**Hand-over after the visit to a coastal research institute's acoustics group**

They want an underwater glider that listens to whales and ships for weeks without a vessel nearby. With their partner institutes they would take 20 a year.

What they need:
- It records sound from 20 Hz upward and tells which direction it comes from. It listens at least a fifth of the time, and must be quiet then.
- Routine dives go to 1,000 m in seawater. A mission lasts 50 days at about one knot.
- It pitches at least 20° down and 20° up, steers itself, and turns back before the sea bed. Now and then it must run level under power for a few minutes.
- At the surface it reports by satellite, with the antenna at least 0.2 m above the water.
- If the electronics or the main supply fail at sea, it must still come up.
- It carries their CTD probe: 120 × 44 × 26 mm, 260 g, two M4 threads 24 mm apart.
- Their boat has room for 4.7 × 1.2 m with everything fitted. The davit has one hook, and the glider may weigh 105 kg.
- Their bench supply gives 28.8 V and 190 W. It should run any one drive on its own.
- Their technicians have hand tools, a bench drill and a small lathe. They open and close the vehicle themselves, and need something to rest it on, level, in the workshop.

Works cost should stay under €60,000.

We are a small marine instrument maker with lathes, mills and an assembly room. Within reach are suppliers for castings, mouldings, composites, sheet metal, printed parts, rubber, extrusions, woodwork, coatings and circuit boards.

# The design

**1. What 1,000 m and 50 days ask for**

A glider can overshoot its turning depth, so I design for 1,200 m: 1,023 kg/m³ × 9.81 × 1,200 m = 12 MPa. On a 220 mm bore that is an end load of 456 kN.

The energy comes from 19 strings of lithium primary cells: 19 × 28.8 V × 13 Ah = 7.1 kWh. Over 50 days that allows 5.9 W. My budget is 4.8 W: 1.4 for pumping, 0.8 for control and 2.6 for listening. Rechargeable cells of about 250 Wh/kg lose. These sticks hold 187 Wh in 0.41 kg, or 457 Wh/kg, so the same mass of rechargeables would last about 34 days.

**2. A hull that fits the boat**

The pressure hull is Ø240 × 1,630 mm. At Ø200 the same displaced volume needs 2,350 mm, and the vehicle would grow from 4.2 to 4.9 m, over the boat's limit.

The tubes are 6061-T6, with a 6.5 mm wall between inside ribs. Over one 42 mm rib pitch in the front tube, the hoop stress is 12 × 120 × 42 / (6.5 × 42 + 8.5 × 12) = 161 MPa, against a yield of 240. The same metal spread into a plain 8.9 mm wall would buckle at about 9 MPa as a long tube. I don't want its roundness to depend on the joints.

**3. Joints that open with pliers**

Depth presses the hull together, so the joints only have to hold at the surface and on the hook. A 4 mm nylon cord, fed through a slot, lies partly in the tube and partly in the spigot. Lifting 91 kg with a factor of two gives 1.8 kN over about 680 × 3.7 mm of cord, or 0.7 MPa. Bolted flanges would need more wall or stand out into the flow.

Each spigot has two O-rings. On the joining rings each O-ring also has a back-up ring, because the gap there opens at depth.

**4. Changing buoyancy against 12 MPa**

Oil is pumped from a tank inside the hull to a rubber bladder in the flooded tail. A piston pushing 1.51 L of seawater straight out over the tank's 124 mm stroke would need 12 MPa × 12,200 mm² = 146 kN. A plunger pump of 0.1 mL a turn needs 12 MPa × 0.1 mL / 2π = 0.19 N m before losses, and its motor gives 0.38. At 2,000 rpm a litre takes five minutes.

To sink, a valve opens and the hull's vacuum draws the oil back: 24 kPa on the tank's lid is about 290 N. The charge is 1.48 L and the tank takes 1.51, so the bladder lies flat before the lid stops.

**5. One moving battery for pitch and steering**

A battery pack slides along a beam and swings ±90° with it. A rudder would need its own drive in the sea, and the pack has to move for pitch anyway.

- **Pitch.** The 9.8 kg pack moves 60.5 mm each way between its switches: 590 kg mm. Half a litre of oil works against it with 320. With the centre of mass an estimated 5.9 mm low, the angle is atan((590 − 320) / (91 × 5.9)) = 27°. The end plates are stainless steel. In aluminium the pack would lose 1.7 kg and the angle would fall to 17°.
- **Pitch drive.** At 27° the pack pulls 9.8 × 9.81 × sin 27° = 44 N plus friction. The Tr12 × 2 screw gives 300 N and locks itself.
- **Roll drive.** At 90° the cells (5.7 kg at 34 mm) and plates (2.6 kg at 24 mm) ask for at most 2.5 N m. The 750:1 drive gives 8 N m, and a brake holds it. Pack and frame weigh about 15 kg, a small load for two 6005 bearings.

**6. Listening away from our own noise**

The vector sensor hangs on eight springs in a flooded pod, about 480 mm ahead of the nose on a boom. Inside the hull it would sit close to pump and motors. I estimate that it swings at 8 and 5 Hz, below the 20 Hz where listening starts. Gliding needs no running propeller, so the sealed thruster serves only the level bursts.

**7. Wings whose best place is unknown**

The wings are flat 4 mm phenolic laminate. In normal flight the glider is at most 0.75 L off neutral, so each wing lifts under 4 N: 4 × 395 / 578 = 3 MPa at the root even if it all acted at the tip. Each rail has 14 holes at 40 mm pitch and the wing uses five, so it can be shifted after sea trials.

**8. Coming up without power**

A 1.8 kg steel weight hangs on a burn link with its own battery. The link burns unless the controller holds it off. The weight sheds 1.58 kg in water. With the bladder empty the glider is 0.82 kg heavy at the surface, so 0.76 kg of lift remains.

**9. Fairings and the cost aim**

At 20 a year, moulds for the nose, tail and pod shapes would be shared by few vehicles. I print these pieces in PA12 powder, then fill and paint them. The cost aim also keeps the hull in aluminium rather than titanium, and the wings flat.

**Making**
- Turned: tubes, caps, joining rings, tank and sensor shells. Seats and seal grooves run round the axis; slots and ports are milled or drilled afterwards.
- Milled: beam, wing rails and manifold, from bar or block.
- Laser-cut: frame, pack and tail plates, tray and brackets. Threads and seats follow on the mill.
- Powder-printed PA12: fairings, cell cages, chute, hatch and propeller.
- Moulded nitrile: bellows and bladder, each with a flange to clamp.
- Routed: wings, and the stands' pine cradles and plywood feet.
- Bought: cells, gearmotors, pumps, valves, linear guide, lead screw, bearings, thruster, subsea connectors, modem, altimeter and seals.

**Leads and hoses**
- Head leads enter by the front cap and pass through the hollow beam and journals.
- The moving pack's lead is a coiled cord, captive on a tie rod.
- The aft section unplugs at one loom connector.
- Hoses of 6 mm carry tank oil; a 4 mm steel line carries pump pressure.

**Assembly and service**
1. Bond the cell sticks into three cages and solder their bus boards.
2. Build the beam with guide, screw, motor and moving pack.
3. Stand the hull on end, so that the frame and packs don't bend their supports. It could topple onto someone, so nobody should build or open a hull without an upright rack, bolted to the floor, that clamps it here and at the institute; the rack, and how the hull is tilted into it, must be worked out before release. Fit the roll drive, beam and fixed packs to the first ring.
4. Add the tray, front and middle tubes, front cap and second ring, and feed in the cords.
5. Build pump, tank and bladder on the rear cap; fill and bleed. Slide on the aft tube, plug in the loom, close the hull and draw the vacuum.
6. Fit the head with its steel trim rings, the boom, the tail with its steel trim discs, then mast, weight and wings.
7. Check the trim afloat. To change it, take off the boom, nose cone and foam collar, or the mast, propeller and tail cone; rings and discs lie outside the pressure hull, which stays closed.

The power plug and vacuum valve are reached through a hatch. Changing cells means opening the hull and replacing whole packs.

**Check against the brief**
- Sound direction from 20 Hz: to be tested. The sensor is denser than water and follows only part of its motion, so it needs calibration.
- Listening a fifth of the time: about a quarter by the power budget; to be tested, as is how quiet it is then.
- 1,000 m: to be tested. Estimated collapse is 18 MPa. The radii at the cap joints come close to yield at 12 MPa, so a proof test above that will set them slightly; larger radii or a lower proof pressure must be settled before it.
- 50 days: 7.1 kWh / 4.8 W gives about 62 by budget; to be tested, as is one knot.
- Pitch of 20°: met by calculation, 27° down and 26° up; to be confirmed afloat.
- Steering, level bursts, turning above the sea bed: to be tested.
- Satellite reports, with the antenna 0.2 m clear: to be tested. I expect 0.25 m, but 80 g missing at the nose could lay the mast almost flat, so the head's trim rings have to be matched to this afloat.
- Surfacing after a failure: the lift is met by calculation, 0.76 kg. The release isn't shown for a controller that hangs and goes on holding the link off; a watchdog that then lets go must be added.
- CTD probe: met, 120 × 44 × 26 mm on its own bracket in the flooded nose, with two M4 screws 24 mm apart.
- Size: met, 4,197 × 1,070 mm of 4,700 × 1,200.
- Mass: met, an estimated 91 kg of 105; 104 kg with the stands, which stay ashore.
- One hook: a bail on the tail, from which the glider hangs nose down; to be proof-lifted. The pull runs into the fin, so a sling with a leg on each side of it must be worked out first.
- Bench supply: met by calculation only with a current limit. At full load the buoyancy pump's motor and priming pump would take (6.5 + 0.4) A × 28.8 V = 199 W, so the pump drive has to be set to draw at most 5.5 A. That gives (5.5 + 0.4) A × 28.8 V = 170 W, which leaves 20 W for the controller, but may slow the pump at full load. The other drives take less.
- Own technicians: not met until the upright rack is worked out. With the hull clamped in it, opening takes hex keys and pliers. Closing also takes a vacuum pump, and a battery change is a full opening. They have no such pump, so a hand-worked one with a gauge, to fit the vacuum valve, comes with each glider.
- Level rest: met, two stands with the axis at 500 mm.
- Works cost: not costed; it must be priced against the €60,000 before release. Printed fairings, aluminium hull and flat wings serve it.

The model still lacks the upright rack, the sling, the watchdog, the vacuum pump and the pump drive's 5.5 A limit.

design.py (build123d, millimetres) builds the pieces and their assembly, and ends with product, the parts list, where each made piece names the folder of its shop programs. Its other words: bodies: what moves as one, the first standing still; joins: how the copies of a body hold; joints: a tree, each at 0 in the pose drawn; stops: copies that meet at the end of a range; couples: gears, screws, belts and cables; cables: drawn only; order: each copy with the way it comes from, and how far; show: about six seconds of the product at work; slings: cloth or cord fast to two bodies; yearly: how many are made in a year; spec: the ratings, loads, sizes and flows of such a product; drives: what moves each axis; balances: it walks, flies, swims or balances; unit: two parts of one bought reducer or screw. Part 1 of 5:

FILE: design.py
"""Dolphin I acoustic underwater glider, on its two workshop stands."""
import math
from functools import cache

from build123d import *


# The hull's own frame: X to starboard, Y up, Z aft. A name that ends in _AT is a station along Z, counted from
# the front joint of the pressure hull. Angles run from the top toward starboard.
AXIS_HEIGHT = 500
HULL = Plane(origin=(0, 0, AXIS_HEIGHT), x_dir=(-1, 0, 0), z_dir=(0, 1, 0)).location

# ISO metric coarse threads, ISO 273 clearance holes, and the other threads in use as (diameter, pitch)
PITCH = {2: 0.4, 2.5: 0.45, 3: 0.5, 4: 0.7, 5: 0.8, 6: 1, 8: 1.25}
CLEAR = {2: 2.2, 2.5: 2.9, 3: 3.4, 4: 4.5, 5: 5.5, 6: 6.6}
TIGHT, SLIP, LEAD_IN = 0.02, 0.02, 0.5  # the interference of a pressed bearing ring, the play of a floating one, and the chamfer at a seat's mouth
EDGE_BREAK = 0.3  # on the cut edges of tubes and rails that a hand or a lead meets
UNF_7_16, OIL_PORT, CAVITY, SENSOR_PORT = (11.11, 1.27), (10, 1), (14, 1.5), (6, 0.75)


def around(radius, *angles):
    return [(radius * math.sin(math.radians(a)), radius * math.cos(math.radians(a))) for a in angles]


def spaced(count, first=0):
    return [first + 360 * k / count for k in range(count)]


def mirrored(*angles):
    return [side * a for a in angles for side in (1, -1)]


def corners(u, v):
    return [(a * u, b * v) for a in (1, -1) for b in (1, -1)]


def both_sides(points):
    return [(side * u, v) for side in (1, -1) for u, v in points]


def moved(points, by):
    return [(u + by[0], v + by[1]) for u, v in points]


# Pressure hull
HULL_R, BORE_R, SPIGOT_R, SPIGOT_BORE_R, SPIGOT = 120, 110, 109.9, 100, 38  # the play leaves room for hard anodising on both
RING_1_AT, RING_2_AT, TAIL_AT = 440, 1060, 1630
# A tube's mouth is wider than its seal land, so the O-rings pass the cord's groove, slot and notch untouched, and are squeezed on a 15 degree ramp.
MOUTH_R, MOUTH, RAMP = 111.2, 14.5, 4.5
SPIGOT_ROOT_R = MOUTH_R + SPIGOT_R - BORE_R
RING_COLLAR_R, RING_COLLAR, RING_COLLAR_PLAY = 113, 3, 0.1  # stops each tube where the cord's two half grooves line up
CORD_D, CORD_Z, CORD_GROOVE, CORD_SLOT, SIGHT_SLOT = 4, 10, 4.2, 34, 12  # a nylon cord, fed in through a slot, locks each joint
CORD_R, CORD_CORNER = 110.4, 1.5  # it lies deeper in the spigot than in the tube, whose groove has round corners
CORD_BEND, CORD_TAIL = 14, 55  # its end is bent up in the slot, for pliers; a little air let in at the vacuum valve then parts the joint
SLOT_ANGLE, FAR_SLOT_ANGLE, NOSE_PIN_ANGLE, PIN_ANGLE = 36, -90, 85, 180
PIN_D, PIN_LENGTH, PIN_Z, PIN_FOOT_R, NOTCH_W, NOTCH_DEPTH = 4, 12, 3, 105.5, 4.4, 5.5
PIN_RIDGES = 0.06
SEAL_Z, SEAL_W, SEAL_ROOT_R = (23, 31), 4.8, 107.25  # ISO 3601-2 piston grooves
SEAL_BORE, SEAL_CORD = 209.14, 3.53  # ISO 3601-1 size 267, which is stretched onto the groove's root
# At depth a joining ring shrinks away from its tubes, so each of its O-rings has a back-up ring on the dry side, in a groove that much wider.
BACKUP_D, BACKUP_T, SCARF_ANGLE, SCARF_GAP = 219.9, 1.4, 30, 0.2  # ISO 3601-4
# Close ribs share the wall's hoop load and keep it round. Turned round within 0.2, the hull holds to 18 MPa, 1.5 times the working pressure.
BAY_R, LAND, RIB_R, RIB_W, RIB_FOOT = 113.5, 42, 105, 12, 2
FRONT_RIBS, MIDDLE_RIBS = (7, 42), (13, 36)  # count and pitch
AFT_RIB_R, AFT_RIB_W = 102, 8  # no pack passes the aft tube's ribs, so they are deeper; those under the rails' screws keep the full width
RING_WEB_Z, RING_WEB, RING_WEB_R, PLATE_BOLT_R = 27, 8, 76, 84
RELIEF_R, RING_RELIEF = 104, 23  # the moving pack runs into a ring's fore spigot
# The end load of 456 kN enters a tube on R114.2 to 118.5, the middle of the wall over its cord groove. That wall then bears 190 MPa, and the radii of groove and rim stay under the 240 of yield.
CAP_FILLET, CAP_BORE_R, CAP_TAPER = 3, 92, (3, 22)  # a cap's spigot thickens toward its root
RIM_LAND, RIM_TOP_R = 5, 115.5  # its rim tapers, so that the fairing's skirt over it thickens
PLATE_BOLT_ANGLES, PILLAR_ANGLES, AFT_PLATE_ANGLES = spaced(6, 30), mirrored(30, 150), mirrored(90, 150)
CAP_RIM_R, CAP_RIM, CAP_LAND_R, CAP_STEP, CAP_DOME_R, CAP_FLAT_R, CAP_HEIGHT = 118.5, 16, 108, 32, 86, 52, 62
CAP_SHOULDER, CAP_FLOOR, CAP_FLOOR_R, CAP_ARC, CAP_INNER_ARC = 6, 47, 44, 90, 60
REAR_CAP_FLOOR = 41  # the crown round the oil pipe's bore bears 150 MPa
VACUUM_SEAT, VACUUM_SLANT, VACUUM_SEAT_D = (70, 48), 41, 22  # on the rear cap's dome, looking at the hatch
# The tubes' end faces and the caps' rims are left bare and press on each other, so the anodes on the caps guard the whole hull.
ANODE_D, ANODE_H, CAP_ANODE = 20, 14, (0, -97)
FRAME_ROD_R, FRAME_ROD_D, HEAD_ROD_ANGLES, TAIL_ROD_ANGLES = 96, 12, mirrored(65, 115), spaced(4, 45)
PORT_R, FRONT_PORT_ANGLES, REAR_PORT_ANGLES = 34, spaced(3), spaced(6)

# Wings
WING_T, WING_TIP_X, WING_ROOT_X = 4, 535, 126
WING_ROOT_AT, WING_ROOT_CHORD, WING_TIP_CHORD, WING_SWEEP = 1379, 220, 118, 49
RAIL_X, RAIL_SIZE, RAIL_LENGTH, RAIL_NOSE, RAIL_SLOT_W = 119.5, 20, 560, 18, 4.2
RAIL_HOLE_X, RAIL_HOLE_PITCH = 132.5, 40
RAIL_HOLES = [25 + RAIL_HOLE_PITCH * k for k in range(14)]
WING_HOLES = RAIL_HOLES[8:13]
RAIL_BOLTS, RAIL_BOLT_SEAT = (85, 325, 485), 2.5

# Head
NOSE_AXIS, NOSE_AT, NOSE_SEAM_AT, SKIN = 365, -348, -150, 4
NOSE_SCREW_R, NOSE_SCREW_ANGLES, NOSE_SCREW_GRIP = 100, spaced(4, 45), 18
VENT_D, VENT_AT, VENT_ANGLES, FLOOD_D, AIR_HOLE_D = 14, -180, mirrored(11), 12, 3.5
# Three keys in the sleeve lie in notches of the head plate, in one way only; their ears are screwed to its fore face.
SLEEVE_KEY_ANGLES, SLEEVE_KEY_W, SLEEVE_KEY_R, SLEEVE_EAR_R, SLEEVE_EAR_T, SLEEVE_SCREW_R = (90, 180, 270), 14, 100, (90.5, 104), 4, 94.5
HEAD_PLATE_R, HEAD_PLATE_T = 105, 8
CTD_W, CTD_H, CTD_LENGTH, CTD_Y, CTD_AT, CTD_SCREWS = 44, 26, 120, 62, -215, [(12, 100), (-12, 100)]
BRACKET_T, BRACKET_W, CTD_BRACKET_LEGS, CTD_BRACKET_HOLES = 2, 40, (38, 24), [(11, 46), (-11, 46)]
FOAM_R, FOAM_X, FOAM_T, FOAM_LAYERS, FOAM_BOLTS = 104, 42, 36, 2, [(66, 18), (66, -18)]
CHEEK_R, CHEEK_X, CHEEK_T, CHEEK_BOLTS = (60, 90), 25, 68, around(75, 58, 122)
FOAM_COLLAR, FOAM_COLLAR_R, FOAM_COLLAR_ARC, FOAM_COLLAR_GRIP, FOAM_COLLAR_NOTCH = 88, (59, 90), 260, 13, 20
ALTIMETER_Y, ALTIMETER_D, ALTIMETER_LENGTH, HEAD_ANODE = -80, 36, 44, (0, -46)
CAN_R, CAN_BORE_R, CAN_NECK_R, CAN_NECK, CAN_END, CAN_FLANGE_R, CAN_FLANGE_T = 44, 40, 28, 30, 16, 58, 8
CAN_BOLT_R, CAN_BOLT_ANGLES, BASE_T, BASE_SPIGOT, BASE_RECESS_R = 52, spaced(6, 30), 14, 16, 27
CAN_SEAL_ROOT_R, CAN_SEAL_BORE, CAN_SEAL_CORD = 38, 75, 2.65  # a DIN 3771 ring, which is stretched onto the groove's root
CAN_LENGTH = NOSE_SEAM_AT - BASE_T - NOSE_AT
PCB, STACK_R, STACK_POST_R, STACK_POSTS, STACK_WAYS, STACK_WAY = 1.6, 38, 32.5, (8, 60), [(0, 0), (0, -16)], (16, 6)
UPRIGHT_W, UPRIGHT_Y, UPRIGHT_TAB, UPRIGHT_TAB_X = 48, -8, 8, 14

# Boom and pod
BOOM_D, BOOM_BORE, COLLAR_R, COLLAR_T, COLLAR_SPIGOT_D, COLLAR_SPIGOT, COLLAR_SOCKET = 25, 20, 28, 5, 32, 28, 30
COLLAR_BOLT_R, COLLAR_BOLT_ANGLES, COLLAR_BORE = 21.5, spaced(6, 30), 18
POD_R, POD_AT, POD_SEAM_AT, POD_REAR_CENTRE_AT, POD_FRONT_CENTRE_AT, POD_END_T = 60, -709, -912, -762, -917, 5
BOOM_AT = POD_AT + COLLAR_T - COLLAR_SOCKET
BOOM_LENGTH = NOSE_AT - COLLAR_T + COLLAR_SOCKET - BOOM_AT
DOME_SCREW_R, DOME_SCREW_ANGLES, DOME_SCREW_GRIP = 52.5, spaced(4, 45), 10
SHELL_SCREW_R, SHELL_SCREW_GRIP = 51, 11
POD_POCKET_D, DOME_LIP_Z = 6.4, 17  # a screw's pocket in the dome opens outward from where the wall over it is still 1.8 thick
CAGE_AT, CAGE_HUB, CAGE_DISC_R, CAGE_T = POD_AT - POD_END_T, 36, 54, 6
CAGE_ROD_R, CAGE_ROD_D, CAGE_ROD_ANGLES, CAGE_RING_R, CAGE_RING_BORE_R = 48, 8, spaced(4), 55.8, 42
CAGE_ROD_LENGTH = CAGE_AT - CAGE_HUB - 2 * CAGE_T - POD_SEAM_AT
SENSOR_AT = CAGE_AT - CAGE_HUB - CAGE_T - CAGE_ROD_LENGTH / 2
SENSOR_R, SENSOR_DOME, SENSOR_CROWN, SENSOR_RING, SENSOR_WALL, SENSOR_LIP = 33, 30, 29, 20, 2.4, 2  # vector sensor 66 x 78
# The deck's barrel is the pressure wall between the shells. The ceramic ring is bonded round it and strains with it, and its ends stand free: at 12 MPa it bears 47 MPa round and 34 along, of 55 allowed.
CERAMIC_WALL, CERAMIC_GAP, BARREL_BORE_R, SENSOR_SEAT_R, BOND = 2, 0.5, 23.5, 29, 0.05
SENSOR_RIDGE, SENSOR_FLOORS, SENSOR_EYE_SHANK = (17.5, 14.5), (25.5, 23), 4  # a ridge backs the eyes' blind threads; the crowns' insides, fore and aft
LEAD_LINER = 8.4  # lines the hole for the ring's lead
CAGE_HOLE_R, CAGE_HOLE_D, POD_ANODE_ANGLE = 40, 14, 135
# In water the sensor swings on its springs at 8 Hz along the boom and 5 Hz across it, well under the 20 Hz where it starts to listen.
EYE_R, EYE_WIRE, EYE_HEIGHT, EYE_ANGLE, ROD_EYE_Z, SPRING_R, SPRING_WIRE = 2.6, 1.6, 5, 45, 58.5, 2.5, 0.45
DECK_T, CUBE, MOUNT_T, MOUNT_R, MOUNT_FLOOR, ATTITUDE_BOARD, ATTITUDE_HOLES = 4, 16, 6, 18, 5, 26, corners(10.5, 10.5)
MOUNT_POCKET_D, LEAD_WAY, LEAD_WAY_D, BUSH_ROOM_D, RING_LEAD_D, DECK_BOSS_R, DECK_BOSS = 25, (0, 19.5), 6, 8, 2.2, 17, 3.5

# Battery packs: sticks of four ER34615M D cells in a C-shaped cage
# A cell is 34 x 61.5 at most; the sleeve, return strip, links and insulators make up the rest. A spent pack is changed whole.
STICK_D, CELL_PITCH, STICK_CELLS, STICK_PIN_X, STICK_PIN, POCKET_D = 34.5, 62.5, 4, 5, 4.5, 35.2
CELL_PLACES = around(85, *mirrored(167.5, 142.5, 117.5, 92.5)) + around(48, *mirrored(157.5, 113, 68.5))
PACK_STICKS = (14, 10, 14)  # the moving pack, then the fixed ones; two strings are left out, or the glider would sink
PACK_R, PACK_TOP, PACK_LENGTH, PACK_FLOOR, PACK_WEB, BUS_BOSS = 104, 46, 261, 2, 6, 10
PACK_NOTCH, PACK_SEAT_X, PACK_SEAT_Y = 22, 39, 36
RUNNER_D, RUNNERS = 6, around(101.3, *mirrored(105, 155))  # the middle tube's ribs slide on these
PACK_RODS, PACK_ROD_D, PACK_COLUMN_D = [(0, -65), (59, 37), (-59, 37)], 8, 12
BUS_Z, BUS_R, BUS_TOP, BUS_SCREWS, BUS_PLUG = PACK_FLOOR + STICK_CELLS * CELL_PITCH + 1, 102, 30, [(80, 22), (-80, 22), (0, -30)], (-68, 8)
PACK_WEBS = [0] + [PACK_FLOOR + k * CELL_PITCH - PACK_WEB / 2 for k in range(1, STICK_CELLS)] + [BUS_Z - PACK_WEB]
# With its steel end plates the moving pack weighs 9.8 kg, and gives 590 kg mm each way between its limit switches; a litre of oil pumped out gives 640 kg mm nose down.
# The centre of mass lies 5.9 mm under the centre of buoyancy, and the glider is level with 0.55 L in the bladder, the middle of what it flies with.
PACK_AT, PACK_PLATE_R, PACK_PLATE_T, STROKE, STOP_H = 106, 98, 8, 62, 6
MOVING_CAGE_R, LEAD_EYE, LEAD_EYE_D = 96, 9, 3.5  # an eye on its fourth web holds the pack's lead
PACK_MID_AT = PACK_AT + PACK_LENGTH / 2

# Attitude module
BEAM, BEAM_AT, BEAM_LENGTH, BEAM_CHANNEL, BEAM_WINDOW, BEAM_BOLTS = 40, 30, 413, 18, 26, corners(14.5, 14.5)
BEAM_SLOT, BEAM_SLOTS = 72, [60 + 92 * k for k in range(4)]  # they lighten its flanks
BEAM_END_AT, FRAME_T, FRAME_R = BEAM_AT + BEAM_LENGTH, 10, 96
GUIDE_W, GUIDE_H, GUIDE_LENGTH = 15, 10, 390  # MGN15 rail and carriages
GUIDE_HOLES = [BEAM_LENGTH / 2 + 40 * k for k in (-4, -1, 0, 1, 4)]
BLOCK_W, BLOCK_LENGTH, BLOCK_Z, BLOCK_HOLES = 32, 59, (-100, 100), corners(12.5, 12.5)
SADDLE_W, SADDLE_T, SADDLE_BOLT_X, SADDLE_EYE = 76, 8, 31, (-32, -100)
LEAD_Y, LEAD_D, LEAD, NUT, NUT_LENGTH, NUT_BOLTS = 60, 12, 2, 32, 36, corners(11.5, 11)
SCREW_FLOAT = 0.4  # in the cold, the beam shrinks more than the lead screw
MODULE, BACKLASH, PITCH_TEETH, PINION_TEETH, WHEEL_TEETH, GEAR_HUB_D, GEAR_HUB = 1, 0.08, 36, 20, 100, 17, 7
PITCH_FACE, PINION_FACE, WHEEL_FACE, PITCH_MOTOR_ANGLE = 7, 9, 8, 75
PITCH_MOTOR = moved(around(MODULE * PITCH_TEETH, PITCH_MOTOR_ANGLE), (0, LEAD_Y))[0]
ROLL_MOTOR = (0, MODULE * (PINION_TEETH + WHEEL_TEETH) / 2)
MOTOR_LENGTH, MOTOR_SHAFT, SHAFT_D, SHAFT_FLAT, MOTOR_PILOT_D, MOTOR_BOLTS = 106, 25, 8, 3.5, 19, around(13, *spaced(4, 45))
BRAKE_LENGTH, BRAKE_BOLTS = 20, [(11, 0), (-11, 0)]
TIE_ROD, WIRE_SENSOR, WIRE_SENSOR_BOLTS, WIRE_SENSOR_LENGTH, STOPS = (0, 88), (-28, 65), [(9, 0), (-9, 0)], 28, [(48, 22), (-48, 22)]
COIL_ROD, COIL_R, COIL_TURNS = (-49, 66), 10, 16  # the pack's lead is a coiled cord, captive on the second tie rod at any roll; the frame's other leads are tied to the first
CONDUIT_WALL, CONDUIT_LENGTH = 1.5, BEAM_LENGTH - STOP_H  # closes the beam's channel as far as the pack goes
LIMIT, LIMIT_SIZE, LIMIT_BOLTS = (-68, 38), (24, 10, 4.5), [(8, 0), (-8, 0)]  # each faces a pack plate, and trips 1.5 before the rubber stops
BIG_BEARING, SMALL_BEARING = (25, 32, 47, 12), (8, 12.5, 22, 7)  # 6005 and 608: bore, inner ring, outside, width
JOURNAL_FLANGE_R, JOURNAL_FLANGE_T, JOURNAL_SHOULDER_D, JOURNAL_BORE, JOURNAL_TIGHT = 27, 6, 30, 17, 0.01  # k5
BEARING_PLATE_R, BEARING_PLATE_T, BEARING_HUB_R, BEARING_HUB, BEARING_LIP_D = 99, 8, 34, 14, 41
BEARING_CAP_T, BEARING_CAP_BOLTS, ANGLE_SENSOR_T, ANGLE_HUB, ANGLE_HUB_SCREW = 4, around(28.5, *spaced(4, 45)), 12, 22, 19
FRONT_PLATE_AT, REAR_PLATE_AT = BEARING_PLATE_T - CAP_SHOULDER, RING_1_AT + RING_WEB_Z + RING_WEB
REAR_BEARING_AT = REAR_PLATE_AT + BEARING_HUB - BIG_BEARING[3]
FRONT_FRAME_AT, REAR_FRAME_END_AT = BEAM_AT - FRAME_T, BEAM_END_AT + FRAME_T
ROLL_MOTOR_AT, WHEEL_AT = REAR_PLATE_AT + BEARING_PLATE_T, REAR_FRAME_END_AT + JOURNAL_FLANGE_T
FRONT_JOURNAL, REAR_JOURNAL = FRONT_FRAME_AT - FRONT_PLATE_AT + BIG_BEARING[3] + 4, REAR_PLATE_AT + BEARING_HUB + BEARING_CAP_T + ANGLE_HUB + 1 - REAR_FRAME_END_AT
CLIP_T, CLIP_ROOT_D = 1.2, 23.9  # DIN 471, 25 mm

# Middle compartment
AFT_PLATE_AT, AFT_PLATE_T = RING_2_AT + RING_WEB_Z + RING_WEB, 6
SPACER = 23
LONG_SPACER = AFT_PLATE_AT - ROLL_MOTOR_AT - 2 * PACK_LENGTH - SPACER
FIXED_PACK_AT = (ROLL_MOTOR_AT + SPACER, ROLL_MOTOR_AT + SPACER + PACK_LENGTH)
TRAY_AT, TRAY_LENGTH, TRAY_W, TRAY_T, TRAY_SCREW_X, TRAY_POST, TRAY_NOTCH = 620, 430, 120, 2, 46, 8, (56, 26)  # leads rise through the notch
TRAY_SCREW_Z = (PACK_FLOOR + 2 * CELL_PITCH, BUS_Z - PACK_WEB / 2)
TRAY_SCREWS = [(side * TRAY_SCREW_X, pack + z) for pack, z in zip(FIXED_PACK_AT, TRAY_SCREW_Z) for side in (1, -1)]
BOARD_W, BOARD_L, BOARD_HOLES, DRIVER_AT, CONTROLLER_AT = 104, 116, corners(47, 53), 720, 844
BOARD_Y = PACK_TOP + TRAY_POST
DRIVES, RADIOS, RELEASE_BATTERY, MODULE_BOLT_X = [(-29, 936), (29, 936)], [(-29, 988), (29, 988)], (0, 1028), 18
LOOM_Y, LOOM_SIZE, LOOM_BOLTS = 58, (80, 20, 40), both_sides([(30, 28)])
# A leak probe lies at each end of both battery compartments, where water runs in a dive and in a climb, and one in the aft compartment. 40 mL wets it, or 160 mL from the far end, over the ribs.
LEAK_PROBE_W, LEAK_PROBE_TIP, LEAK_PROBE_T, CAP_PROBE, RING_PROBE, PLATE_PROBE = 12, 13, 5, (0, -78), (0, -86), (0, -93)
# Steel rings on the processor can and steel discs in the tail, both outside the pressure hull, set the glider neutral and level for its sea.
TRIM_D, TRIM_T, TAIL_TRIM, TAIL_TRIM_DISCS = 38, 8, around(49, *mirrored(90)), 2
TRIM_RING_T, TRIM_RINGS, TRIM_RING_NOTCH, TRIM_RING_BOLTS = 2, 5, 8, around(CAN_BOLT_R, *spaced(3))
# Where each plug sits on its board; the board's +y points forward
DRIVER_PLUGS = {"moving pack": (-30, 48), "pitch motor": (-12, 48), "roll motor": (6, 48), "roll brake": (24, 48),
                "fixed pack 1": (-43, 24), "fixed pack 2": (-43, 8), "power plug": (-43, -10), "pump drive": (-43, -28),
                "thruster drive": (43, -28), "priming pump": (43, -10), "valve": (43, 6), "release": (43, 22), "release battery": (43, 38), "link": (0, -49)}
CONTROLLER_PLUGS = {"link": (0, 49), "processor": (-42, 37), "CTD": (-42, 19), "altimeter": (-42, 4), "deck": (28, 49), "draw wire": (42, 38),
                    "fore limit": (42, 27), "aft limit": (42, 16), "roll angle": (42, 5), "pump drive": (-42, -12),
                    "thruster drive": (42, -12), "modem": (-42, -26), "radio": (42, -26), "pressure": (-28, -49),
                    "tank 1": (-14, -49), "tank 2": (0, -49), "tank 3": (14, -49), "leak": (28, -49), "tank level": (42, -39)}
HOST_PLUG, SENSOR_PLUG, SERIAL_PLUG, ATTITUDE_PLUG = (0, -30), (0, 44), (10, 8), (0, 9.5)
PREAMPLIFIER_PLUGS = {"hydrophone": (0, 9.5), "accelerometer": (9.5, 0), "lead": (0, -9.5)}

# Buoyancy unit
# With 0.8 L in the bladder the glider is neutral at the surface, and with 0.3 L at 1200 m; it flies with 0.05 to 1.05 L, for 0.25 L of drive at either end.
# The full 1.48 L is for the surface only, and leaves 0.7 L of reserve: with the pack forward it then floats 15 degrees nose down, and holds the antenna 0.25 m out of the sea.
PUMP_PLATE_R, PUMP_PLATE_T, PILLAR_D, PUMP_PILLAR, TANK_PILLAR = 91, 6, 10, 60, 82
PUMP_PLATE_END_AT = TAIL_AT + CAP_SHOULDER - PUMP_PILLAR
PUMP_PLATE_AT = PUMP_PLATE_END_AT - PUMP_PLATE_T
PUMP, PRIMER, PUMP_BOLTS, PRIMER_BOLTS, PUMP_PILOT_D = (0, -56), (0, 52), around(21, *spaced(4, 45)), [(0, 19), (0, -19)], 32
PUMP_MOTOR_D, PUMP_MOTOR_LENGTH, BELL, BELL_BORE, PUMP_FLANGE, PUMP_D, PUMP_LENGTH, PUMP_PORT_Z = 52, 76, 24, 26, 6, 32, 34, 22
COUPLING_D, COUPLING_LENGTH, COUPLING_SCREWS = 19, 18, (5, 13)
MANIFOLD_W, MANIFOLD_H, MANIFOLD_T, MANIFOLD_BOLTS, VALVE_X = 76, 50, 42, corners(31, 18), 18
LOW_GALLERY_Z, HIGH_GALLERY_Z, GALLERY_D, CAVITY_THREAD, CAVITY_DEPTH, NOSE_BORE_D, NOSE_BORE_DEPTH = 16, 30, 5, 11, 20, 9, 33
CAVITY_CONE, CAVITY_SLANT = 2.5, 20  # the recess for a valve's seal at the mouth, and the lead-in for its nose seal, whose bore is H7
TANK_BASE_T, TANK_FLANGE_R, TANK_FLANGE_T, TANK_BOLT_R, TANK_R, TANK_BORE_R = 8, 89, 8, 82, 75, 72
TANK_BASE_AT = PUMP_PLATE_AT - TANK_PILLAR - TANK_BASE_T
TANK_PILLAR_ANGLES, TANK_SCREW_ANGLES, TANK_PORTS = mirrored(60, 120), (0, 180), {"suction": (46, 24), "return": (-48, 0), "spill": (-36, -34), "bleed": (-22, 46)}
BELLOWS_R, BELLOWS_ROOT_R, BELLOWS_WALL, BELLOWS_FOLDS, BELLOWS_LENGTH, BELLOWS_FLANGE_R, BELLOWS_FLANGE_T = 70, 60, 1.5, 8, 108, 77, 2.5
BELLOWS_SEAT, LID_SKIRT, LID_SKIRT_R, LID_FLOOR, LID_STROKE, TANK_STOP, TANK_STOP_R = 2, 56, (68, 71.5), 4, 62, 6, 64
WEAR_RING, WEAR_RING_Z = (143.9, 140.9, 4), (4, 48)  # two PTFE rings keep the lid square in its bore
TANK_LENGTH = BELLOWS_LENGTH + LID_STROKE + LID_SKIRT + TANK_STOP
BRIDGE_W, BRIDGE_BOLTS, LID_EYE_X = 30, around(69.5, 0, 180), 5
TANK_EYES = [(angle, BELLOWS_LENGTH + k * (LID_STROKE - 1)) for angle, k in ((-20, -1), (0, 0), (20, 1))]  # each switches as the lid's face passes
PIPE_D, PIPE_BODY_D, PIPE_BORE, PIPE_SOCKET, PIPE_SEAL_ROOT_D, PIPE_SEAL_W = 16, 20, 8, 9, 13.6, 2.2
PIPE_AT = PUMP_PLATE_END_AT + MANIFOLD_T - PIPE_SOCKET

# Tail
TAIL_AXIS, TAIL_SEAM_AT, STERN_AT = 500, 1960, 2118
TAIL_SCREW_Z, TAIL_SCREW_ANGLES, TAIL_POCKET, TAIL_POCKET_R, TAIL_VENTS = 26, spaced(8, 22.5), (18, 16), 111.5, (1915, 1942)
TAIL_BAND, MOULD_LINE, MOULD_LINE_ANGLES = 36, (1.2, 0.5), mirrored(55)
BLADDER_PLATE_AT, TAIL_PLATE_T, BLADDER_PLATE_R, BLADDER_PLATE_TOP = 1765, 12, 106, 104
BLADDER_AT, STERN_PLATE_AT = BLADDER_PLATE_AT + TAIL_PLATE_T, TAIL_SEAM_AT - TAIL_PLATE_T
# The pipe ends in a blind seat, whose floor is a sieve. It bears the empty bladder: at 12 MPa the rubber over a hole is sheared by 1.2 MPa, and the floor bent by 65.
SIEVE_T, SIEVE_GAP, SIEVE_HOLE_D, SIEVE_EDGE, SIEVE_HOLES = 3, 1, 0.8, 0.2, around(2.6, *spaced(6)) + around(5.2, *spaced(12, 15))
PIPE_END_AT = BLADDER_AT - SIEVE_T - SIEVE_GAP
PIPE_SEALS = (PIPE_AT + 4.5, TAIL_AT + CAP_HEIGHT - 7, BLADDER_PLATE_AT + 4)
# The glider is charged with what the bladder holds. The tank takes more, so the bladder lies flat before the lid stops, and the sea cannot press on the tank.
OIL_CHARGE, TANK_LITRES = 1.48, 1.51
BLADDER_R, BLADDER_WALL, BLADDER_LENGTH, BLADDER_CORNER, BLADDER_FLANGE_R, BLADDER_FLANGE_T, BLADDER_SEAT = 56, 2, 153, 20, 62, 3, 2.4
CLAMP_R, CLAMP_T, CLAMP_BOLTS = 72, 8, around(67, *spaced(8, 22.5))
STERN_PLATE_R, STERN_PLATE_TOP, STERN_ROD_R, STERN_ROD_D, CONE_SCREWS, CONE_SCREW_GRIP = 86, 83, 78, 10, around(76, *mirrored(62, 118)), 20
STERN_WINDOW, STERN_WINDOW_Y, STERN_SLOT_W = (85, 36), 42, 12
TAIL_WAY_R, TAIL_WAY_D, LEAD_NOTCHES, TAIL_HOLES, TAIL_ANODE = 83, 22, (20, 90), (-20, -90, 160, -160), (0, -88)
THRUSTER_R, THRUSTER_NOSE_R, THRUSTER_BOLTS = 24, 18, around(18, *spaced(4, 45))
PROPELLER_AT, PROPELLER_R, PROPELLER_HUB, PROPELLER_LEAD, PROPELLER_FLAT = 2134, 33, 20, 62, 3.2
DUCT_R, DUCT_BORE_R, DUCT_AT, DUCT, STRUT_T, STRUT_AT = 39, 35, 2130, 26, 4, 2100
HATCH_AT, HATCH, HATCH_SEAT_R, HATCH_LUG, HATCH_LUG_Y, HATCH_SCREW_ANGLES = 1720, (116, 70), 112, (5, 40), 42, (-64, -116)  # to port, over the plugs
BLADES, BLADE_SECTIONS = 3, ((7, 18, 3.6), (20, 26, 2.6), (PROPELLER_R - 1.5, 16, 1.6))  # radius, chord, thickness
FIN_FOILS = {"root": (120, 1980, 2144, 20), "tip": (273, 2044, 2151, 16)}  # height, leading edge, trailing edge, thickness
PYLON_FOIL, KEEL_FOILS = (20, 2010, 2144, 26), ((-20, 1975, 2140, 16), (-130, 2040, 2135, 11))  # lower fin
TONGUE_AT, TONGUE = 2060, (8, 30, 60)
MAST_Y, MAST_D, MAST_BORE, MAST_AT, MAST_LENGTH, MAST_SCREWS = 98, 25, 21, 2120, 940, (2166, 2180)
SOCKET_R, SOCKET_AT, SOCKET_END_AT = 18, 2030, 2190
MAST_PLUG, MAST_SCREW_SUNK, DRAIN_D = 76, 2.4, 5
MAST_KNEE_AT, MAST_ROOM_D, MAST_WAY_D, MAST_WAY_SLANT = 2072, 20, 15, 35  # the antenna lead's straight plug passes here
RADOME_AT, RADOME_LENGTH, RADOME_R, RADOME_NECK_R, RADOME_TAPER = 3020, 200, 28, 16, 70
RADOME_WALL, RADOME_DRAINS, ANTENNA_R, ANTENNA_LENGTH = 2.5, (48, 72), 11, 115
BAIL_T, BAIL_AT, BAIL_END_AT, BAIL_TOP, BAIL_WINDOW, BAIL_SILL = 20, 1705, 1968, 172, (1786, 1892), 132
BAR_Y, BAR_D, BAR_LENGTH, BAIL_BOLT_Y = 150, 15, 206, 162
BAIL_BOLTS = (BLADDER_PLATE_AT + TAIL_PLATE_T / 2, STERN_PLATE_AT + TAIL_PLATE_T / 2)
# The drop weight sheds 1.58 kg in the sea. With the bladder empty the glider is 0.82 kg heavy at the surface, so 0.76 kg remain to lift the antenna.
WEIGHT_D, WEIGHT_H, WEIGHT_AT, WEIGHT_Y, LINK_LENGTH = 66, 67, 1727.5, -46, 24  # 1.8 kg
CHUTE_Y, CHUTE_BORE, CHUTE_WALL, CHUTE_FOOT, CHUTE_BOLTS = (-101, -57), WEIGHT_D + 2, 2.5, 4, both_sides([(42, -66)])
RELEASE_LEGS, RELEASE_HOLES = (46, 24), [(12, -35), (-12, -35)]

# Stands
STAND_AT, FOOT, CRADLE_W, CRADLE_T, CRADLE_TOP, CRADLE_EDGE, CRADLE_EASE = (415, 1415), (370, 260, 12), 346, 80, 470, 8, 0.2
ANGLE_X, ANGLE_W, ANGLE_LEG, ANGLE_T, ANGLE_HOLE = 113, 32, 38, 2, 24


# ---------------------------------------------------------------- Features that many pieces share

def aft_of(z, points=((0, 0),)):
    """Places on a face that looks aft. Holes and screw shanks run along a place's -Z."""
    return [Pos(x, y, z) for x, y in points]


def fore_of(z, points=((0, 0),)):
    return [Pos(x, y, z) * Rot(180, 0, 0) for x, y in points]


def top_of(y, points):
    return [Pos(x, y, z) * Rot(-90, 0, 0) for x, z in points]


def bottom_of(y, points):
    return [Pos(x, y, z) * Rot(90, 0, 0) for x, z in points]


def radial(r, z, angles):
    return [Rot(0, 0, -a) * Pos(0, r, z) * Rot(-90, 0, 0) for a in angles]


def outline(*points, plane=Plane.XZ):
    """A closed sketch through the points; a third number is the radius of the arc that ends at that point."""
    with BuildSketch(plane) as sketch:
        with BuildLine():
            for a, b in zip(points, points[1:] + points[:1]):
                if len(b) == 3:
                    RadiusArc(a[:2], b[:2], b[2])
                else:
                    Line(a[:2], b)
        make_face()
    return sketch.sketch


def band(r0, r1, z0, z1, edge=0):
    """The half section of a ring or disc, with its corners broken by edge."""
    inner = [(r0 + edge, z1), (r0, z1 - edge), (r0, z0 + edge), (r0 + edge, z0)] if r0 and edge else [(r0, z1), (r0, z0)]
    outer = [(r1 - edge, z0), (r1, z0 + edge), (r1, z1 - edge), (r1 - edge, z1)] if edge else [(r1, z0), (r1, z1)]
    return outline(*inner, *outer)


def ogive(length, z0, z1, inset=0):
    """The half section, between z0 and z1, of the ellipsoid that leaves the hull at z = 0."""
    with BuildSketch(Plane.XZ) as sketch:
        Ellipse(HULL_R - inset, length - inset)
        with Locations((0, z0)):
            Rectangle(2 * HULL_R, z1 - z0, align=(Align.MIN, Align.MIN), mode=Mode.INTERSECT)
    return sketch.sketch


def ogive_radius(length, z):
    return HULL_R * math.sqrt(1 - (z / length) ** 2)


def turned(sketch, mode=Mode.ADD):
    revolve(sketch, Axis.Z, mode=mode)


def boss(places, d, length, mode=Mode.ADD):
    with Locations(*places):
        Cylinder(d / 2, length, align=(Align.CENTER, Align.CENTER, Align.MIN), mode=mode)


def hexagon(flats, z):
    with BuildSketch(Plane.XY.offset(z)) as sketch:
        RegularPolygon(flats / 2, 6, major_radius=False)
    return sketch.sketch


def slab(x, y, z, mode=Mode.ADD):
    with Locations((x[0], y[0], z[0])):
        Box(x[1] - x[0], y[1] - y[0], z[1] - z[0], align=Align.MIN, mode=mode)


def drilled(places, d, depth):
    with Locations(*places):
        Hole(d / 2, depth)


def pointed(places, d, depth):
    """A blind hole that keeps the drill's 118 degree point."""
    drilled(places, d, depth)
    with Locations(*places), Locations(Pos(0, 0, -depth) * Rot(180, 0, 0)):
        Cone(d / 2, 0, d / 2 / math.tan(math.radians(59)), align=(Align.CENTER, Align.CENTER, Align.MIN), mode=Mode.SUBTRACT)


def tapped(places, d, depth, pitch=None):
    """A blind thread; the tap drill runs three pitches deeper."""
    pitch = pitch or PITCH[d]
    drilled(places, d, depth)
    drilled(places, d - pitch, depth + 3 * pitch)


def countersunk(places, d, depth):
    """For an ISO 10642 head."""
    with Locations(*places):
        CounterSinkHole(CLEAR[d] / 2, 1.12 * d, depth, 90)


def seat(places, d, depth, lead_in=LEAD_IN):
    """A bore that something is fitted into, with its lead-in."""
    with Locations(*places):
        CounterSinkHole(d / 2, d / 2 + lead_in, depth, 90)


def counterbored(places, d, depth, head, sunk):
    with Locations(*places):
        CounterBoreHole(CLEAR[d] / 2, head / 2, sunk, depth)


def spigot(way, backup=0):
    """A hull spigot that runs from z = 0 along way, stepped like the tube's mouth, with its cord groove and two seal grooves, wider by a back-up ring."""
    step, ramp = SPIGOT_ROOT_R, MOUTH - 0.3
    turned(outline((SPIGOT_BORE_R, 0), (step, 0), (step, way * ramp), (SPIGOT_R, way * (ramp + RAMP)), (SPIGOT_R, way * (SPIGOT - 3)), (SPIGOT_R - 1, way * SPIGOT),
                   (SPIGOT_BORE_R + 1, way * SPIGOT), (SPIGOT_BORE_R, way * (SPIGOT - 1))))
    for z, w, root in [(CORD_Z, CORD_GROOVE, CORD_R - CORD_GROOVE / 2)] + [(z - backup / 2, SEAL_W + backup, SEAL_ROOT_R) for z in SEAL_Z]:
        turned(band(root, HULL_R, way * z - w / 2, way * z + w / 2), Mode.SUBTRACT)


def relief(bore, start, end):
    """Widens the bore of a spigot that points to -Z, on a cone between these distances from the joint."""
    turned(outline((0, -start), (bore, -start), (RELIEF_R, -end), (RELIEF_R, LEAD_IN - SPIGOT), (RELIEF_R + LEAD_IN, -SPIGOT), (0, -SPIGOT)), Mode.SUBTRACT)


def pin_hole(z, angle):
    drilled(radial(HULL_R, z, [angle]), PIN_D, HULL_R - PIN_FOOT_R + 0.5)


def rod(d, length, thread, depth):
    """A bar that is tapped at both ends."""
    with BuildPart() as part:
        turned(band(0, d / 2, 0, length, 0.3))
        tapped(fore_of(0) + aft_of(length), thread, depth)
    return part.part


def sleeve(d, bore, length):
    with BuildPart() as part:
        turned(band(bore / 2, d / 2, 0, length, 0.4))
    return part.part


def angle_bracket(width, legs, t):
    """A bent angle: its outer corner lies on X, one leg runs along +Z and the other along -Y."""
    with BuildPart() as part:
        extrude(outline((0, 2 * t, -2 * t), (0, legs[0]), (-t, legs[0]), (-t, 2 * t), (-2 * t, t, t), (-legs[1], t), (-legs[1], 0), (-2 * t, 0),
                        plane=Plane.YZ), width / 2, both=True)
    return part.part


# ---------------------------------------------------------------- Pressure hull

def tube_mouth(at_ring):
    """The inside of a tube's end, from its face inward: recessed for a ring's collar, or chamfered for the radius under a cap's rim."""
    recess, depth = RING_COLLAR_R + RING_COLLAR_PLAY, RING_COLLAR + RING_COLLAR_PLAY
    end = [(recess + EDGE_BREAK, 0), (recess, EDGE_BREAK), (recess, depth), (MOUTH_R + 0.4, depth), (MOUTH_R, depth + 0.4)] if at_ring else [(MOUTH_R + CAP_FILLET, 0), (MOUTH_R, CAP_FILLET)]
    return end + [(MOUTH_R, MOUTH), (BORE_R, MOUTH + RAMP)]


def centred_ribs(length, count, pitch):
    return [(length / 2 + pitch * (k - (count - 1) / 2), RIB_W) for k in range(count)]


def tube(length, rings, slots, notches, ribs, rib_r=RIB_R):
    """Fore and aft: whether the end meets a joining ring, and the angles of the cord's entry and of the clocking notch. Each rib is (place, width)."""
    edges = [z + side * width / 2 for z, width in ribs for side in (-1, 1)]
    edges = [LAND, edges[0] - RIB_FOOT, *edges[1:-1], edges[-1] + RIB_FOOT, length - LAND]
    with BuildPart() as part:
        turned(outline((HULL_R - 0.5, 0), (HULL_R, 0.5), (HULL_R, length - 0.5), (HULL_R - 0.5, length),
                       *[(r, length - z) for r, z in tube_mouth(rings[1])], *tube_mouth(rings[0])[::-1]))
        for z, width in ribs:
            turned(band(rib_r, BAY_R, z - width / 2, z + width / 2))
        for start, end in zip(edges[::2], edges[1::2]):
            turned(band(RIB_R, BAY_R, start, end), Mode.SUBTRACT)
        chamfer([e for e in part.edges().filter_by(GeomType.CIRCLE).filter_by_position(Axis.Z, SPIGOT, length - SPIGOT) if round(e.radius) <= BORE_R], EDGE_BREAK)
        for z, end, slot, notch in zip((CORD_Z, length - CORD_Z), (0, length), slots, notches):
            with BuildSketch(Plane.XZ):
                with Locations((CORD_R, z)):
                    RectangleRounded(CORD_GROOVE, CORD_GROOVE, CORD_CORNER)
            revolve(axis=Axis.Z, mode=Mode.SUBTRACT)
            with BuildSketch(radial(BORE_R - 1, z, [slot])[0]):
                SlotOverall(CORD_SLOT, CORD_GROOVE)
            with BuildSketch(radial(BORE_R - 1, end, [notch])[0]):
                SlotOverall(2 * NOTCH_DEPTH, NOTCH_W, rotation=90)
            extrude(amount=HULL_R - BORE_R + 2, mode=Mode.SUBTRACT)
    return part.part


def make_front_tube():
    """The moving pack runs inside its ribs."""
    return tube(RING_1_AT, (False, True), (SLOT_ANGLE, SLOT_ANGLE), (NOSE_PIN_ANGLE, PIN_ANGLE), centred_ribs(RING_1_AT, *FRONT_RIBS))


def make_middle_tube():
    """Through the short slot, the cord is seen to have gone round."""
    length = RING_2_AT - RING_1_AT
    with BuildPart() as part:
        add(tube(length, (True, True), (FAR_SLOT_ANGLE, FAR_SLOT_ANGLE), (PIN_ANGLE, PIN_ANGLE), centred_ribs(length, *MIDDLE_RIBS)))
        with BuildSketch(radial(BORE_R - 1, CORD_Z, [SLOT_ANGLE])[0]):
            SlotOverall(SIGHT_SLOT, CORD_GROOVE)
        extrude(amount=HULL_R - BORE_R + 2, mode=Mode.SUBTRACT)
    return part.part


def make_aft_tube():
    length = TAIL_AT - RING_2_AT
    ribs = [(z, RIB_W if z in RAIL_BOLTS else AFT_RIB_W) for z in range(RAIL_BOLTS[0], RAIL_BOLTS[-1] + 1, RAIL_HOLE_PITCH)]
    with BuildPart() as part:
        add(tube(length, (True, False), (SLOT_ANGLE, -SLOT_ANGLE), (PIN_ANGLE, PIN_ANGLE), ribs, AFT_RIB_R))
        for x in ((RAIL_X, HULL_R + 1), (-HULL_R - 1, -RAIL_X)):
            slab(x, (-RAIL_SIZE, RAIL_SIZE), (0, length), Mode.SUBTRACT)
        tapped([p for z in RAIL_BOLTS for p in radial(RAIL_X, z, (90, -90))], 4, 8.5)
    return part.part


def make_joining_ring():
    with BuildPart() as part:
        spigot(1, BACKUP_T)
        spigot(-1, BACKUP_T)
        turned(band(BORE_R, RING_COLLAR_R, -RING_COLLAR, RING_COLLAR))
        relief(SPIGOT_BORE_R, SPIGOT - RING_RELIEF - (RELIEF_R - SPIGOT_BORE_R), SPIGOT - RING_RELIEF)
        turned(band(RING_WEB_R, SPIGOT_BORE_R, RING_WEB_Z, RING_WEB_Z + RING_WEB))
        drilled(fore_of(RING_WEB_Z, around(PLATE_BOLT_R, *PLATE_BOLT_ANGLES)), 5, RING_WEB)
        drilled(fore_of(RING_WEB_Z, [RING_PROBE]), 3, RING_WEB)
        pin_hole(0, PIN_ANGLE)
    return part.part


def cap(floor, pin_angle, rod_angles, bolt_angles, port_angles):
    """A domed end cap: the dome points to +Z, and z = 0 meets the tube's end."""
    with BuildPart() as part:
        spigot(-1)
        turned(outline((0, floor), (CAP_FLOOR_R, floor), (RING_WEB_R, CAP_SHOULDER, CAP_INNER_ARC), (CAP_BORE_R, CAP_SHOULDER), (CAP_BORE_R, -SPIGOT), (RELIEF_R, -SPIGOT),
                       (RELIEF_R, -CAP_FILLET), (SPIGOT_ROOT_R, -CAP_FILLET), (SPIGOT_ROOT_R + CAP_FILLET, 0, CAP_FILLET), (CAP_RIM_R, 0), (CAP_RIM_R, RIM_LAND),
                       (RIM_TOP_R, CAP_RIM), (CAP_LAND_R + CAP_FILLET, CAP_RIM), (CAP_LAND_R, CAP_RIM + CAP_FILLET, CAP_FILLET), (CAP_LAND_R, CAP_STEP - 1),
                       (CAP_LAND_R - 1, CAP_STEP), (CAP_DOME_R, CAP_STEP), (CAP_FLAT_R, CAP_HEIGHT, -CAP_ARC), (0, CAP_HEIGHT)))
        relief(CAP_BORE_R, *CAP_TAPER)
        pin_hole(-PIN_Z, pin_angle)
        tapped(aft_of(CAP_STEP, [CAP_ANODE]), 5, 7)
        tapped(aft_of(CAP_STEP, around(FRAME_ROD_R, *rod_angles)), 6, 11)
        tapped(fore_of(CAP_SHOULDER, around(PLATE_BOLT_R, *bolt_angles)), 5, 10)
        drilled(aft_of(CAP_HEIGHT, around(PORT_R, *port_angles)), UNF_7_16[0], CAP_HEIGHT - floor)
    return part.part


def rim_room(way):
    """The half section of the room that a fairing leaves for the rim of a cap, whose dome points along way."""
    r, top, end = CAP_RIM_R + 0.3, RIM_TOP_R + 0.3, CAP_RIM + 0.5
    return outline((0, 0), (r, 0), (r, way * RIM_LAND), (top, way * end), (CAP_LAND_R + CAP_FILLET, way * end),
                   (CAP_LAND_R, way * (end + CAP_FILLET)), (0, way * (end + CAP_FILLET)))


def make_front_cap():
    return cap(CAP_FLOOR, -NOSE_PIN_ANGLE, HEAD_ROD_ANGLES, PLATE_BOLT_ANGLES, FRONT_PORT_ANGLES)


def vacuum_seat():
    return Rot(0, 0, 90) * Pos(0, *VACUUM_SEAT) * Rot(-VACUUM_SLANT, 0, 0)

def make_rear_cap():
    with BuildPart() as part:
        add(cap(REAR_CAP_FLOOR, PIN_ANGLE, TAIL_ROD_ANGLES, PILLAR_ANGLES, REAR_PORT_ANGLES))
        seat(aft_of(CAP_HEIGHT), PIPE_D, CAP_HEIGHT - REAR_CAP_FLOOR)
        tapped(radial(CAP_LAND_R, TAIL_SCREW_Z, TAIL_SCREW_ANGLES), 5, 10)
        boss([vacuum_seat()], VACUUM_SEAT_D, 5, Mode.SUBTRACT)
        drilled([vacuum_seat()], UNF_7_16[0], 26)
    return part.part


# ---------------------------------------------------------------- Wings

def make_wing_rail():
    """Its back lies at x = 0; the slot opens to +X."""
    half, slot_x, lip = RAIL_SIZE / 2, WING_ROOT_X - RAIL_X, RAIL_SLOT_W / 2 + EDGE_BREAK
    with BuildPart() as part:
        extrude(outline((0, 0), (4, 0), (RAIL_SIZE, RAIL_NOSE, -24), (RAIL_SIZE, RAIL_LENGTH), (0, RAIL_LENGTH)), half, both=True)
        ends = [e for e in part.edges().filter_by(Axis.Y) if e.center().X < EDGE_BREAK or e.center().Z > RAIL_LENGTH - EDGE_BREAK]
        chamfer(part.faces().filter_by(Axis.Y).edges() + ends, EDGE_BREAK)
        slab((slot_x, RAIL_SIZE), (-RAIL_SLOT_W / 2, RAIL_SLOT_W / 2), (0, RAIL_LENGTH), Mode.SUBTRACT)
        extrude(outline((RAIL_SIZE - lip, 0), (RAIL_SIZE, -lip), (RAIL_SIZE, lip), plane=Plane.XY), RAIL_LENGTH, dir=(0, 0, 1), mode=Mode.SUBTRACT)
        holes = [(RAIL_HOLE_X - RAIL_X, z) for z in RAIL_HOLES]
        countersunk(top_of(half, holes), 5, half)
        drilled(bottom_of(-half, holes), 5, half)
        counterbored([p for z in RAIL_BOLTS for p in radial(RAIL_SIZE, z, [90])], 4, RAIL_SIZE, 7.5, RAIL_SIZE - RAIL_BOLT_SEAT)
    return part.part


def make_port_wing_rail():
    with BuildPart() as part:
        add(make_wing_rail())
        mirror(about=Plane.YZ, mode=Mode.REPLACE)
    return part.part


def make_wing():
    """Lies flat: x runs outboard from the root and y aft from the root's leading edge."""
    span = WING_TIP_X - WING_ROOT_X
    tip = span * math.tan(math.radians(WING_SWEEP))
    with BuildPart() as part:
        extrude(outline((0, 0), (span, tip), (span, tip + WING_TIP_CHORD), (0, WING_ROOT_CHORD), plane=Plane.XY), WING_T / 2, both=True)
        fillet(part.edges().filter_by(Axis.Z), 2)
        drilled(aft_of(WING_T / 2, [(RAIL_HOLE_X - WING_ROOT_X, RING_2_AT + z - WING_ROOT_AT) for z in WING_HOLES]), CLEAR[5], WING_T)
    return part.part


# ---------------------------------------------------------------- Head

def make_nose_sleeve():
    across = (-SLEEVE_KEY_W / 2, SLEEVE_KEY_W / 2)
    with BuildPart() as part:
        turned(ogive(NOSE_AXIS, NOSE_SEAM_AT, 0))
        turned(ogive(NOSE_AXIS, NOSE_SEAM_AT, 0, SKIN), Mode.SUBTRACT)
        turned(rim_room(-1), Mode.SUBTRACT)
        with Locations(*[Rot(0, 0, -a) for a in SLEEVE_KEY_ANGLES]):
            slab(across, (SLEEVE_KEY_R, HEAD_PLATE_R + SKIN - 1), (NOSE_SEAM_AT, NOSE_SEAM_AT + HEAD_PLATE_T - 1))
            slab(across, SLEEVE_EAR_R, (NOSE_SEAM_AT - SLEEVE_EAR_T, NOSE_SEAM_AT))
        drilled(aft_of(NOSE_SEAM_AT, around(SLEEVE_SCREW_R, *SLEEVE_KEY_ANGLES)), CLEAR[4], SLEEVE_EAR_T)
        drilled(radial(HULL_R, NOSE_SEAM_AT + HEAD_PLATE_T + ALTIMETER_LENGTH / 2, [180]), 28, 20)  # altimeter window
        drilled(radial(HULL_R, -45, mirrored(170)), FLOOD_D, 20)
    return part.part


def make_nose_cone():
    screws = around(NOSE_SCREW_R, *NOSE_SCREW_ANGLES)
    with BuildPart() as part:
        turned(ogive(NOSE_AXIS, NOSE_AT, NOSE_SEAM_AT))
        with BuildPart(mode=Mode.SUBTRACT):
            revolve(ogive(NOSE_AXIS, NOSE_AT + SKIN, NOSE_SEAM_AT, SKIN), Axis.Z)
            with Locations(*fore_of(NOSE_SEAM_AT, screws)):
                Cylinder(7, 100, align=(Align.CENTER, Align.CENTER, Align.MIN), mode=Mode.SUBTRACT)
        drilled(fore_of(NOSE_AT), 2 * CAN_NECK_R + 0.5, SKIN)
        counterbored(fore_of(NOSE_SEAM_AT - 100, screws), 4, 100, 8, 100 - NOSE_SCREW_GRIP)
        drilled(radial(HULL_R, VENT_AT, VENT_ANGLES), VENT_D, 25)
    return part.part


def make_head_plate():
    with BuildPart() as part:
        with BuildSketch():
            Circle(HEAD_PLATE_R)
            Circle(28, mode=Mode.SUBTRACT)
            with Locations((0, CTD_Y - BRACKET_T - 1)):
                RectangleRounded(CTD_W + 4, CTD_H + 12, 4, align=(Align.CENTER, Align.MIN), mode=Mode.SUBTRACT)
            with Locations(*around(78, *mirrored(38, 147))):
                Circle(14, mode=Mode.SUBTRACT)
            with Locations(*[Rot(0, 0, -a) * Pos(0, SLEEVE_KEY_R - 0.5) for a in SLEEVE_KEY_ANGLES]):
                RectangleRounded(SLEEVE_KEY_W + 0.6, HEAD_PLATE_R, 0.8, align=(Align.CENTER, Align.MIN), mode=Mode.SUBTRACT)
        extrude(amount=HEAD_PLATE_T)
        drilled(fore_of(0, around(SLEEVE_SCREW_R, *SLEEVE_KEY_ANGLES)), 4, HEAD_PLATE_T)
        drilled(fore_of(0, around(FRAME_ROD_R, *HEAD_ROD_ANGLES)), CLEAR[6], HEAD_PLATE_T)
        drilled(fore_of(0, around(NOSE_SCREW_R, *NOSE_SCREW_ANGLES) + around(CAN_BOLT_R, *CAN_BOLT_ANGLES) + CTD_BRACKET_HOLES), 4, HEAD_PLATE_T)
        drilled(fore_of(0, both_sides(FOAM_BOLTS + CHEEK_BOLTS) + [HEAD_ANODE]), 5, HEAD_PLATE_T)
        drilled(fore_of(0, [(x, ALTIMETER_Y) for x in (10, -10)]), CLEAR[4], HEAD_PLATE_T)
    return part.part


def make_head_rod():
    return rod(FRAME_ROD_D, -CAP_STEP - NOSE_SEAM_AT - HEAD_PLATE_T, 6, 14)


def make_foam_block():
    with BuildPart() as part:
        with BuildSketch() as section:
            Circle(FOAM_R)
            with Locations((FOAM_X, 0)):
                Rectangle(FOAM_R, 2 * FOAM_R - 50, align=(Align.MIN, Align.CENTER), mode=Mode.INTERSECT)
            for angle in HEAD_ROD_ANGLES[::2]:
                with Locations(*around(FRAME_ROD_R + 10, angle)):
                    SlotCenterToCenter(20, FRAME_ROD_D + 2, rotation=90 - angle, mode=Mode.SUBTRACT)
            fillet(section.vertices().filter_by_position(Axis.X, 0, 75), 4)
        extrude(amount=FOAM_T)
        drilled(aft_of(FOAM_T, FOAM_BOLTS), CLEAR[5], FOAM_T)
    return part.part


def make_foam_cheek():
    with BuildPart() as part:
        with BuildSketch() as section:
            Circle(CHEEK_R[1])
            Circle(CHEEK_R[0], mode=Mode.SUBTRACT)
            with Locations((CHEEK_X, 0)):
                Rectangle(CHEEK_R[1], 2 * CHEEK_R[1], align=(Align.MIN, Align.CENTER), mode=Mode.INTERSECT)
            fillet(section.vertices().group_by(Axis.X)[0], 3)
        extrude(amount=CHEEK_T)
        drilled(aft_of(CHEEK_T, CHEEK_BOLTS), CLEAR[5], CHEEK_T)
    return part.part


def make_foam_collar():
    """Fills the nose cone round the processor can, to carry the boom and pod. It lies on the cheeks, under their screws."""
    bore = CAN_R + 0.5
    with BuildPart() as part:
        turned(outline((bore, 0), (FOAM_COLLAR_R[0], 0), (FOAM_COLLAR_R[1], FOAM_COLLAR, FOAM_COLLAR_ARC), (bore + 1, FOAM_COLLAR), (bore, FOAM_COLLAR - 1)))
        with BuildSketch():
            for x, y in both_sides(CHEEK_BOLTS):
                with Locations(Pos(x, y) * Rot(0, 0, math.degrees(math.atan2(y, x))) * Pos(FOAM_COLLAR_NOTCH / 2, 0)):
                    SlotCenterToCenter(FOAM_COLLAR_NOTCH, FOAM_COLLAR_NOTCH)
        extrude(amount=FOAM_COLLAR - FOAM_COLLAR_GRIP, mode=Mode.SUBTRACT)
        drilled(aft_of(FOAM_COLLAR, both_sides(CHEEK_BOLTS)), CLEAR[5], FOAM_COLLAR_GRIP)
    return part.part


def make_trim_ring():
    """Lies on the can's flange, notched for the heads of the can's screws."""
    with BuildPart() as part:
        with BuildSketch():
            Circle(CAN_FLANGE_R)
            Circle(CAN_R + 0.5, mode=Mode.SUBTRACT)
            with PolarLocations(CAN_BOLT_R + TRIM_RING_NOTCH, len(CAN_BOLT_ANGLES), 90 - CAN_BOLT_ANGLES[0]):
                SlotCenterToCenter(2 * TRIM_RING_NOTCH, TRIM_RING_NOTCH, mode=Mode.SUBTRACT)
        extrude(amount=TRIM_RING_T)
        drilled(fore_of(0, TRIM_RING_BOLTS), CLEAR[4], TRIM_RING_T)
    return part.part


def make_ctd_bracket():
    with BuildPart() as part:
        add(angle_bracket(BRACKET_W, CTD_BRACKET_LEGS, BRACKET_T))
        drilled(aft_of(BRACKET_T, moved(CTD_BRACKET_HOLES, (0, -CTD_Y))), CLEAR[4], BRACKET_T)
        drilled(top_of(0, moved(CTD_SCREWS, (0, CTD_AT - NOSE_SEAM_AT - HEAD_PLATE_T))), CLEAR[4], BRACKET_T)
    return part.part


def make_processor_can():
    floor, end = CAN_NECK + CAN_END, CAN_LENGTH
    with BuildPart() as part:
        turned(outline((COLLAR_SPIGOT_D / 2 + 0.5, 0), (CAN_NECK_R - 0.5, 0), (CAN_NECK_R, 0.5), (CAN_NECK_R, CAN_NECK + 2), (CAN_R - 6, CAN_NECK + 2),
                       (CAN_R, CAN_NECK + 8), (CAN_R, end - CAN_FLANGE_T), (CAN_FLANGE_R, end - CAN_FLANGE_T), (CAN_FLANGE_R, end),
                       (CAN_BORE_R + 0.7, end), (CAN_BORE_R, end - 2), (CAN_BORE_R, floor), (0, floor), (0, CAN_NECK),
                       (COLLAR_SPIGOT_D / 2, CAN_NECK), (COLLAR_SPIGOT_D / 2, 0.5)))
        drilled(fore_of(CAN_NECK), OIL_PORT[0], CAN_END)
        drilled(radial(CAN_NECK_R, COLLAR_SPIGOT, [0]), AIR_HOLE_D, CAN_NECK_R)  # lets the air out of the boom
        tapped(fore_of(0, around(COLLAR_BOLT_R, *COLLAR_BOLT_ANGLES)), 4, 13)
        drilled(aft_of(end, around(CAN_BOLT_R, *CAN_BOLT_ANGLES)), CLEAR[4], CAN_FLANGE_T)
        drilled(aft_of(end, TRIM_RING_BOLTS), 4, CAN_FLANGE_T)
    return part.part


def make_processor_base():
    r = CAN_BORE_R - 0.04
    with BuildPart() as part:
        turned(outline((0, 0), (BASE_RECESS_R, 0), (BASE_RECESS_R, -BASE_SPIGOT), (r - 0.7, -BASE_SPIGOT), (r, 2 - BASE_SPIGOT), (r, 0),
                       (CAN_FLANGE_R, 0), (CAN_FLANGE_R, BASE_T), (0, BASE_T)))
        turned(band(CAN_SEAL_ROOT_R, CAN_BORE_R, -BASE_SPIGOT / 2 - 1.8, -BASE_SPIGOT / 2 + 1.8), Mode.SUBTRACT)
        drilled(aft_of(BASE_T), UNF_7_16[0], BASE_T)
        drilled(aft_of(BASE_T, around(CAN_BOLT_R, *CAN_BOLT_ANGLES)), CLEAR[4], BASE_T)
        tapped(fore_of(-BASE_SPIGOT, around(STACK_POST_R, *spaced(3))), 3, 7)
    return part.part
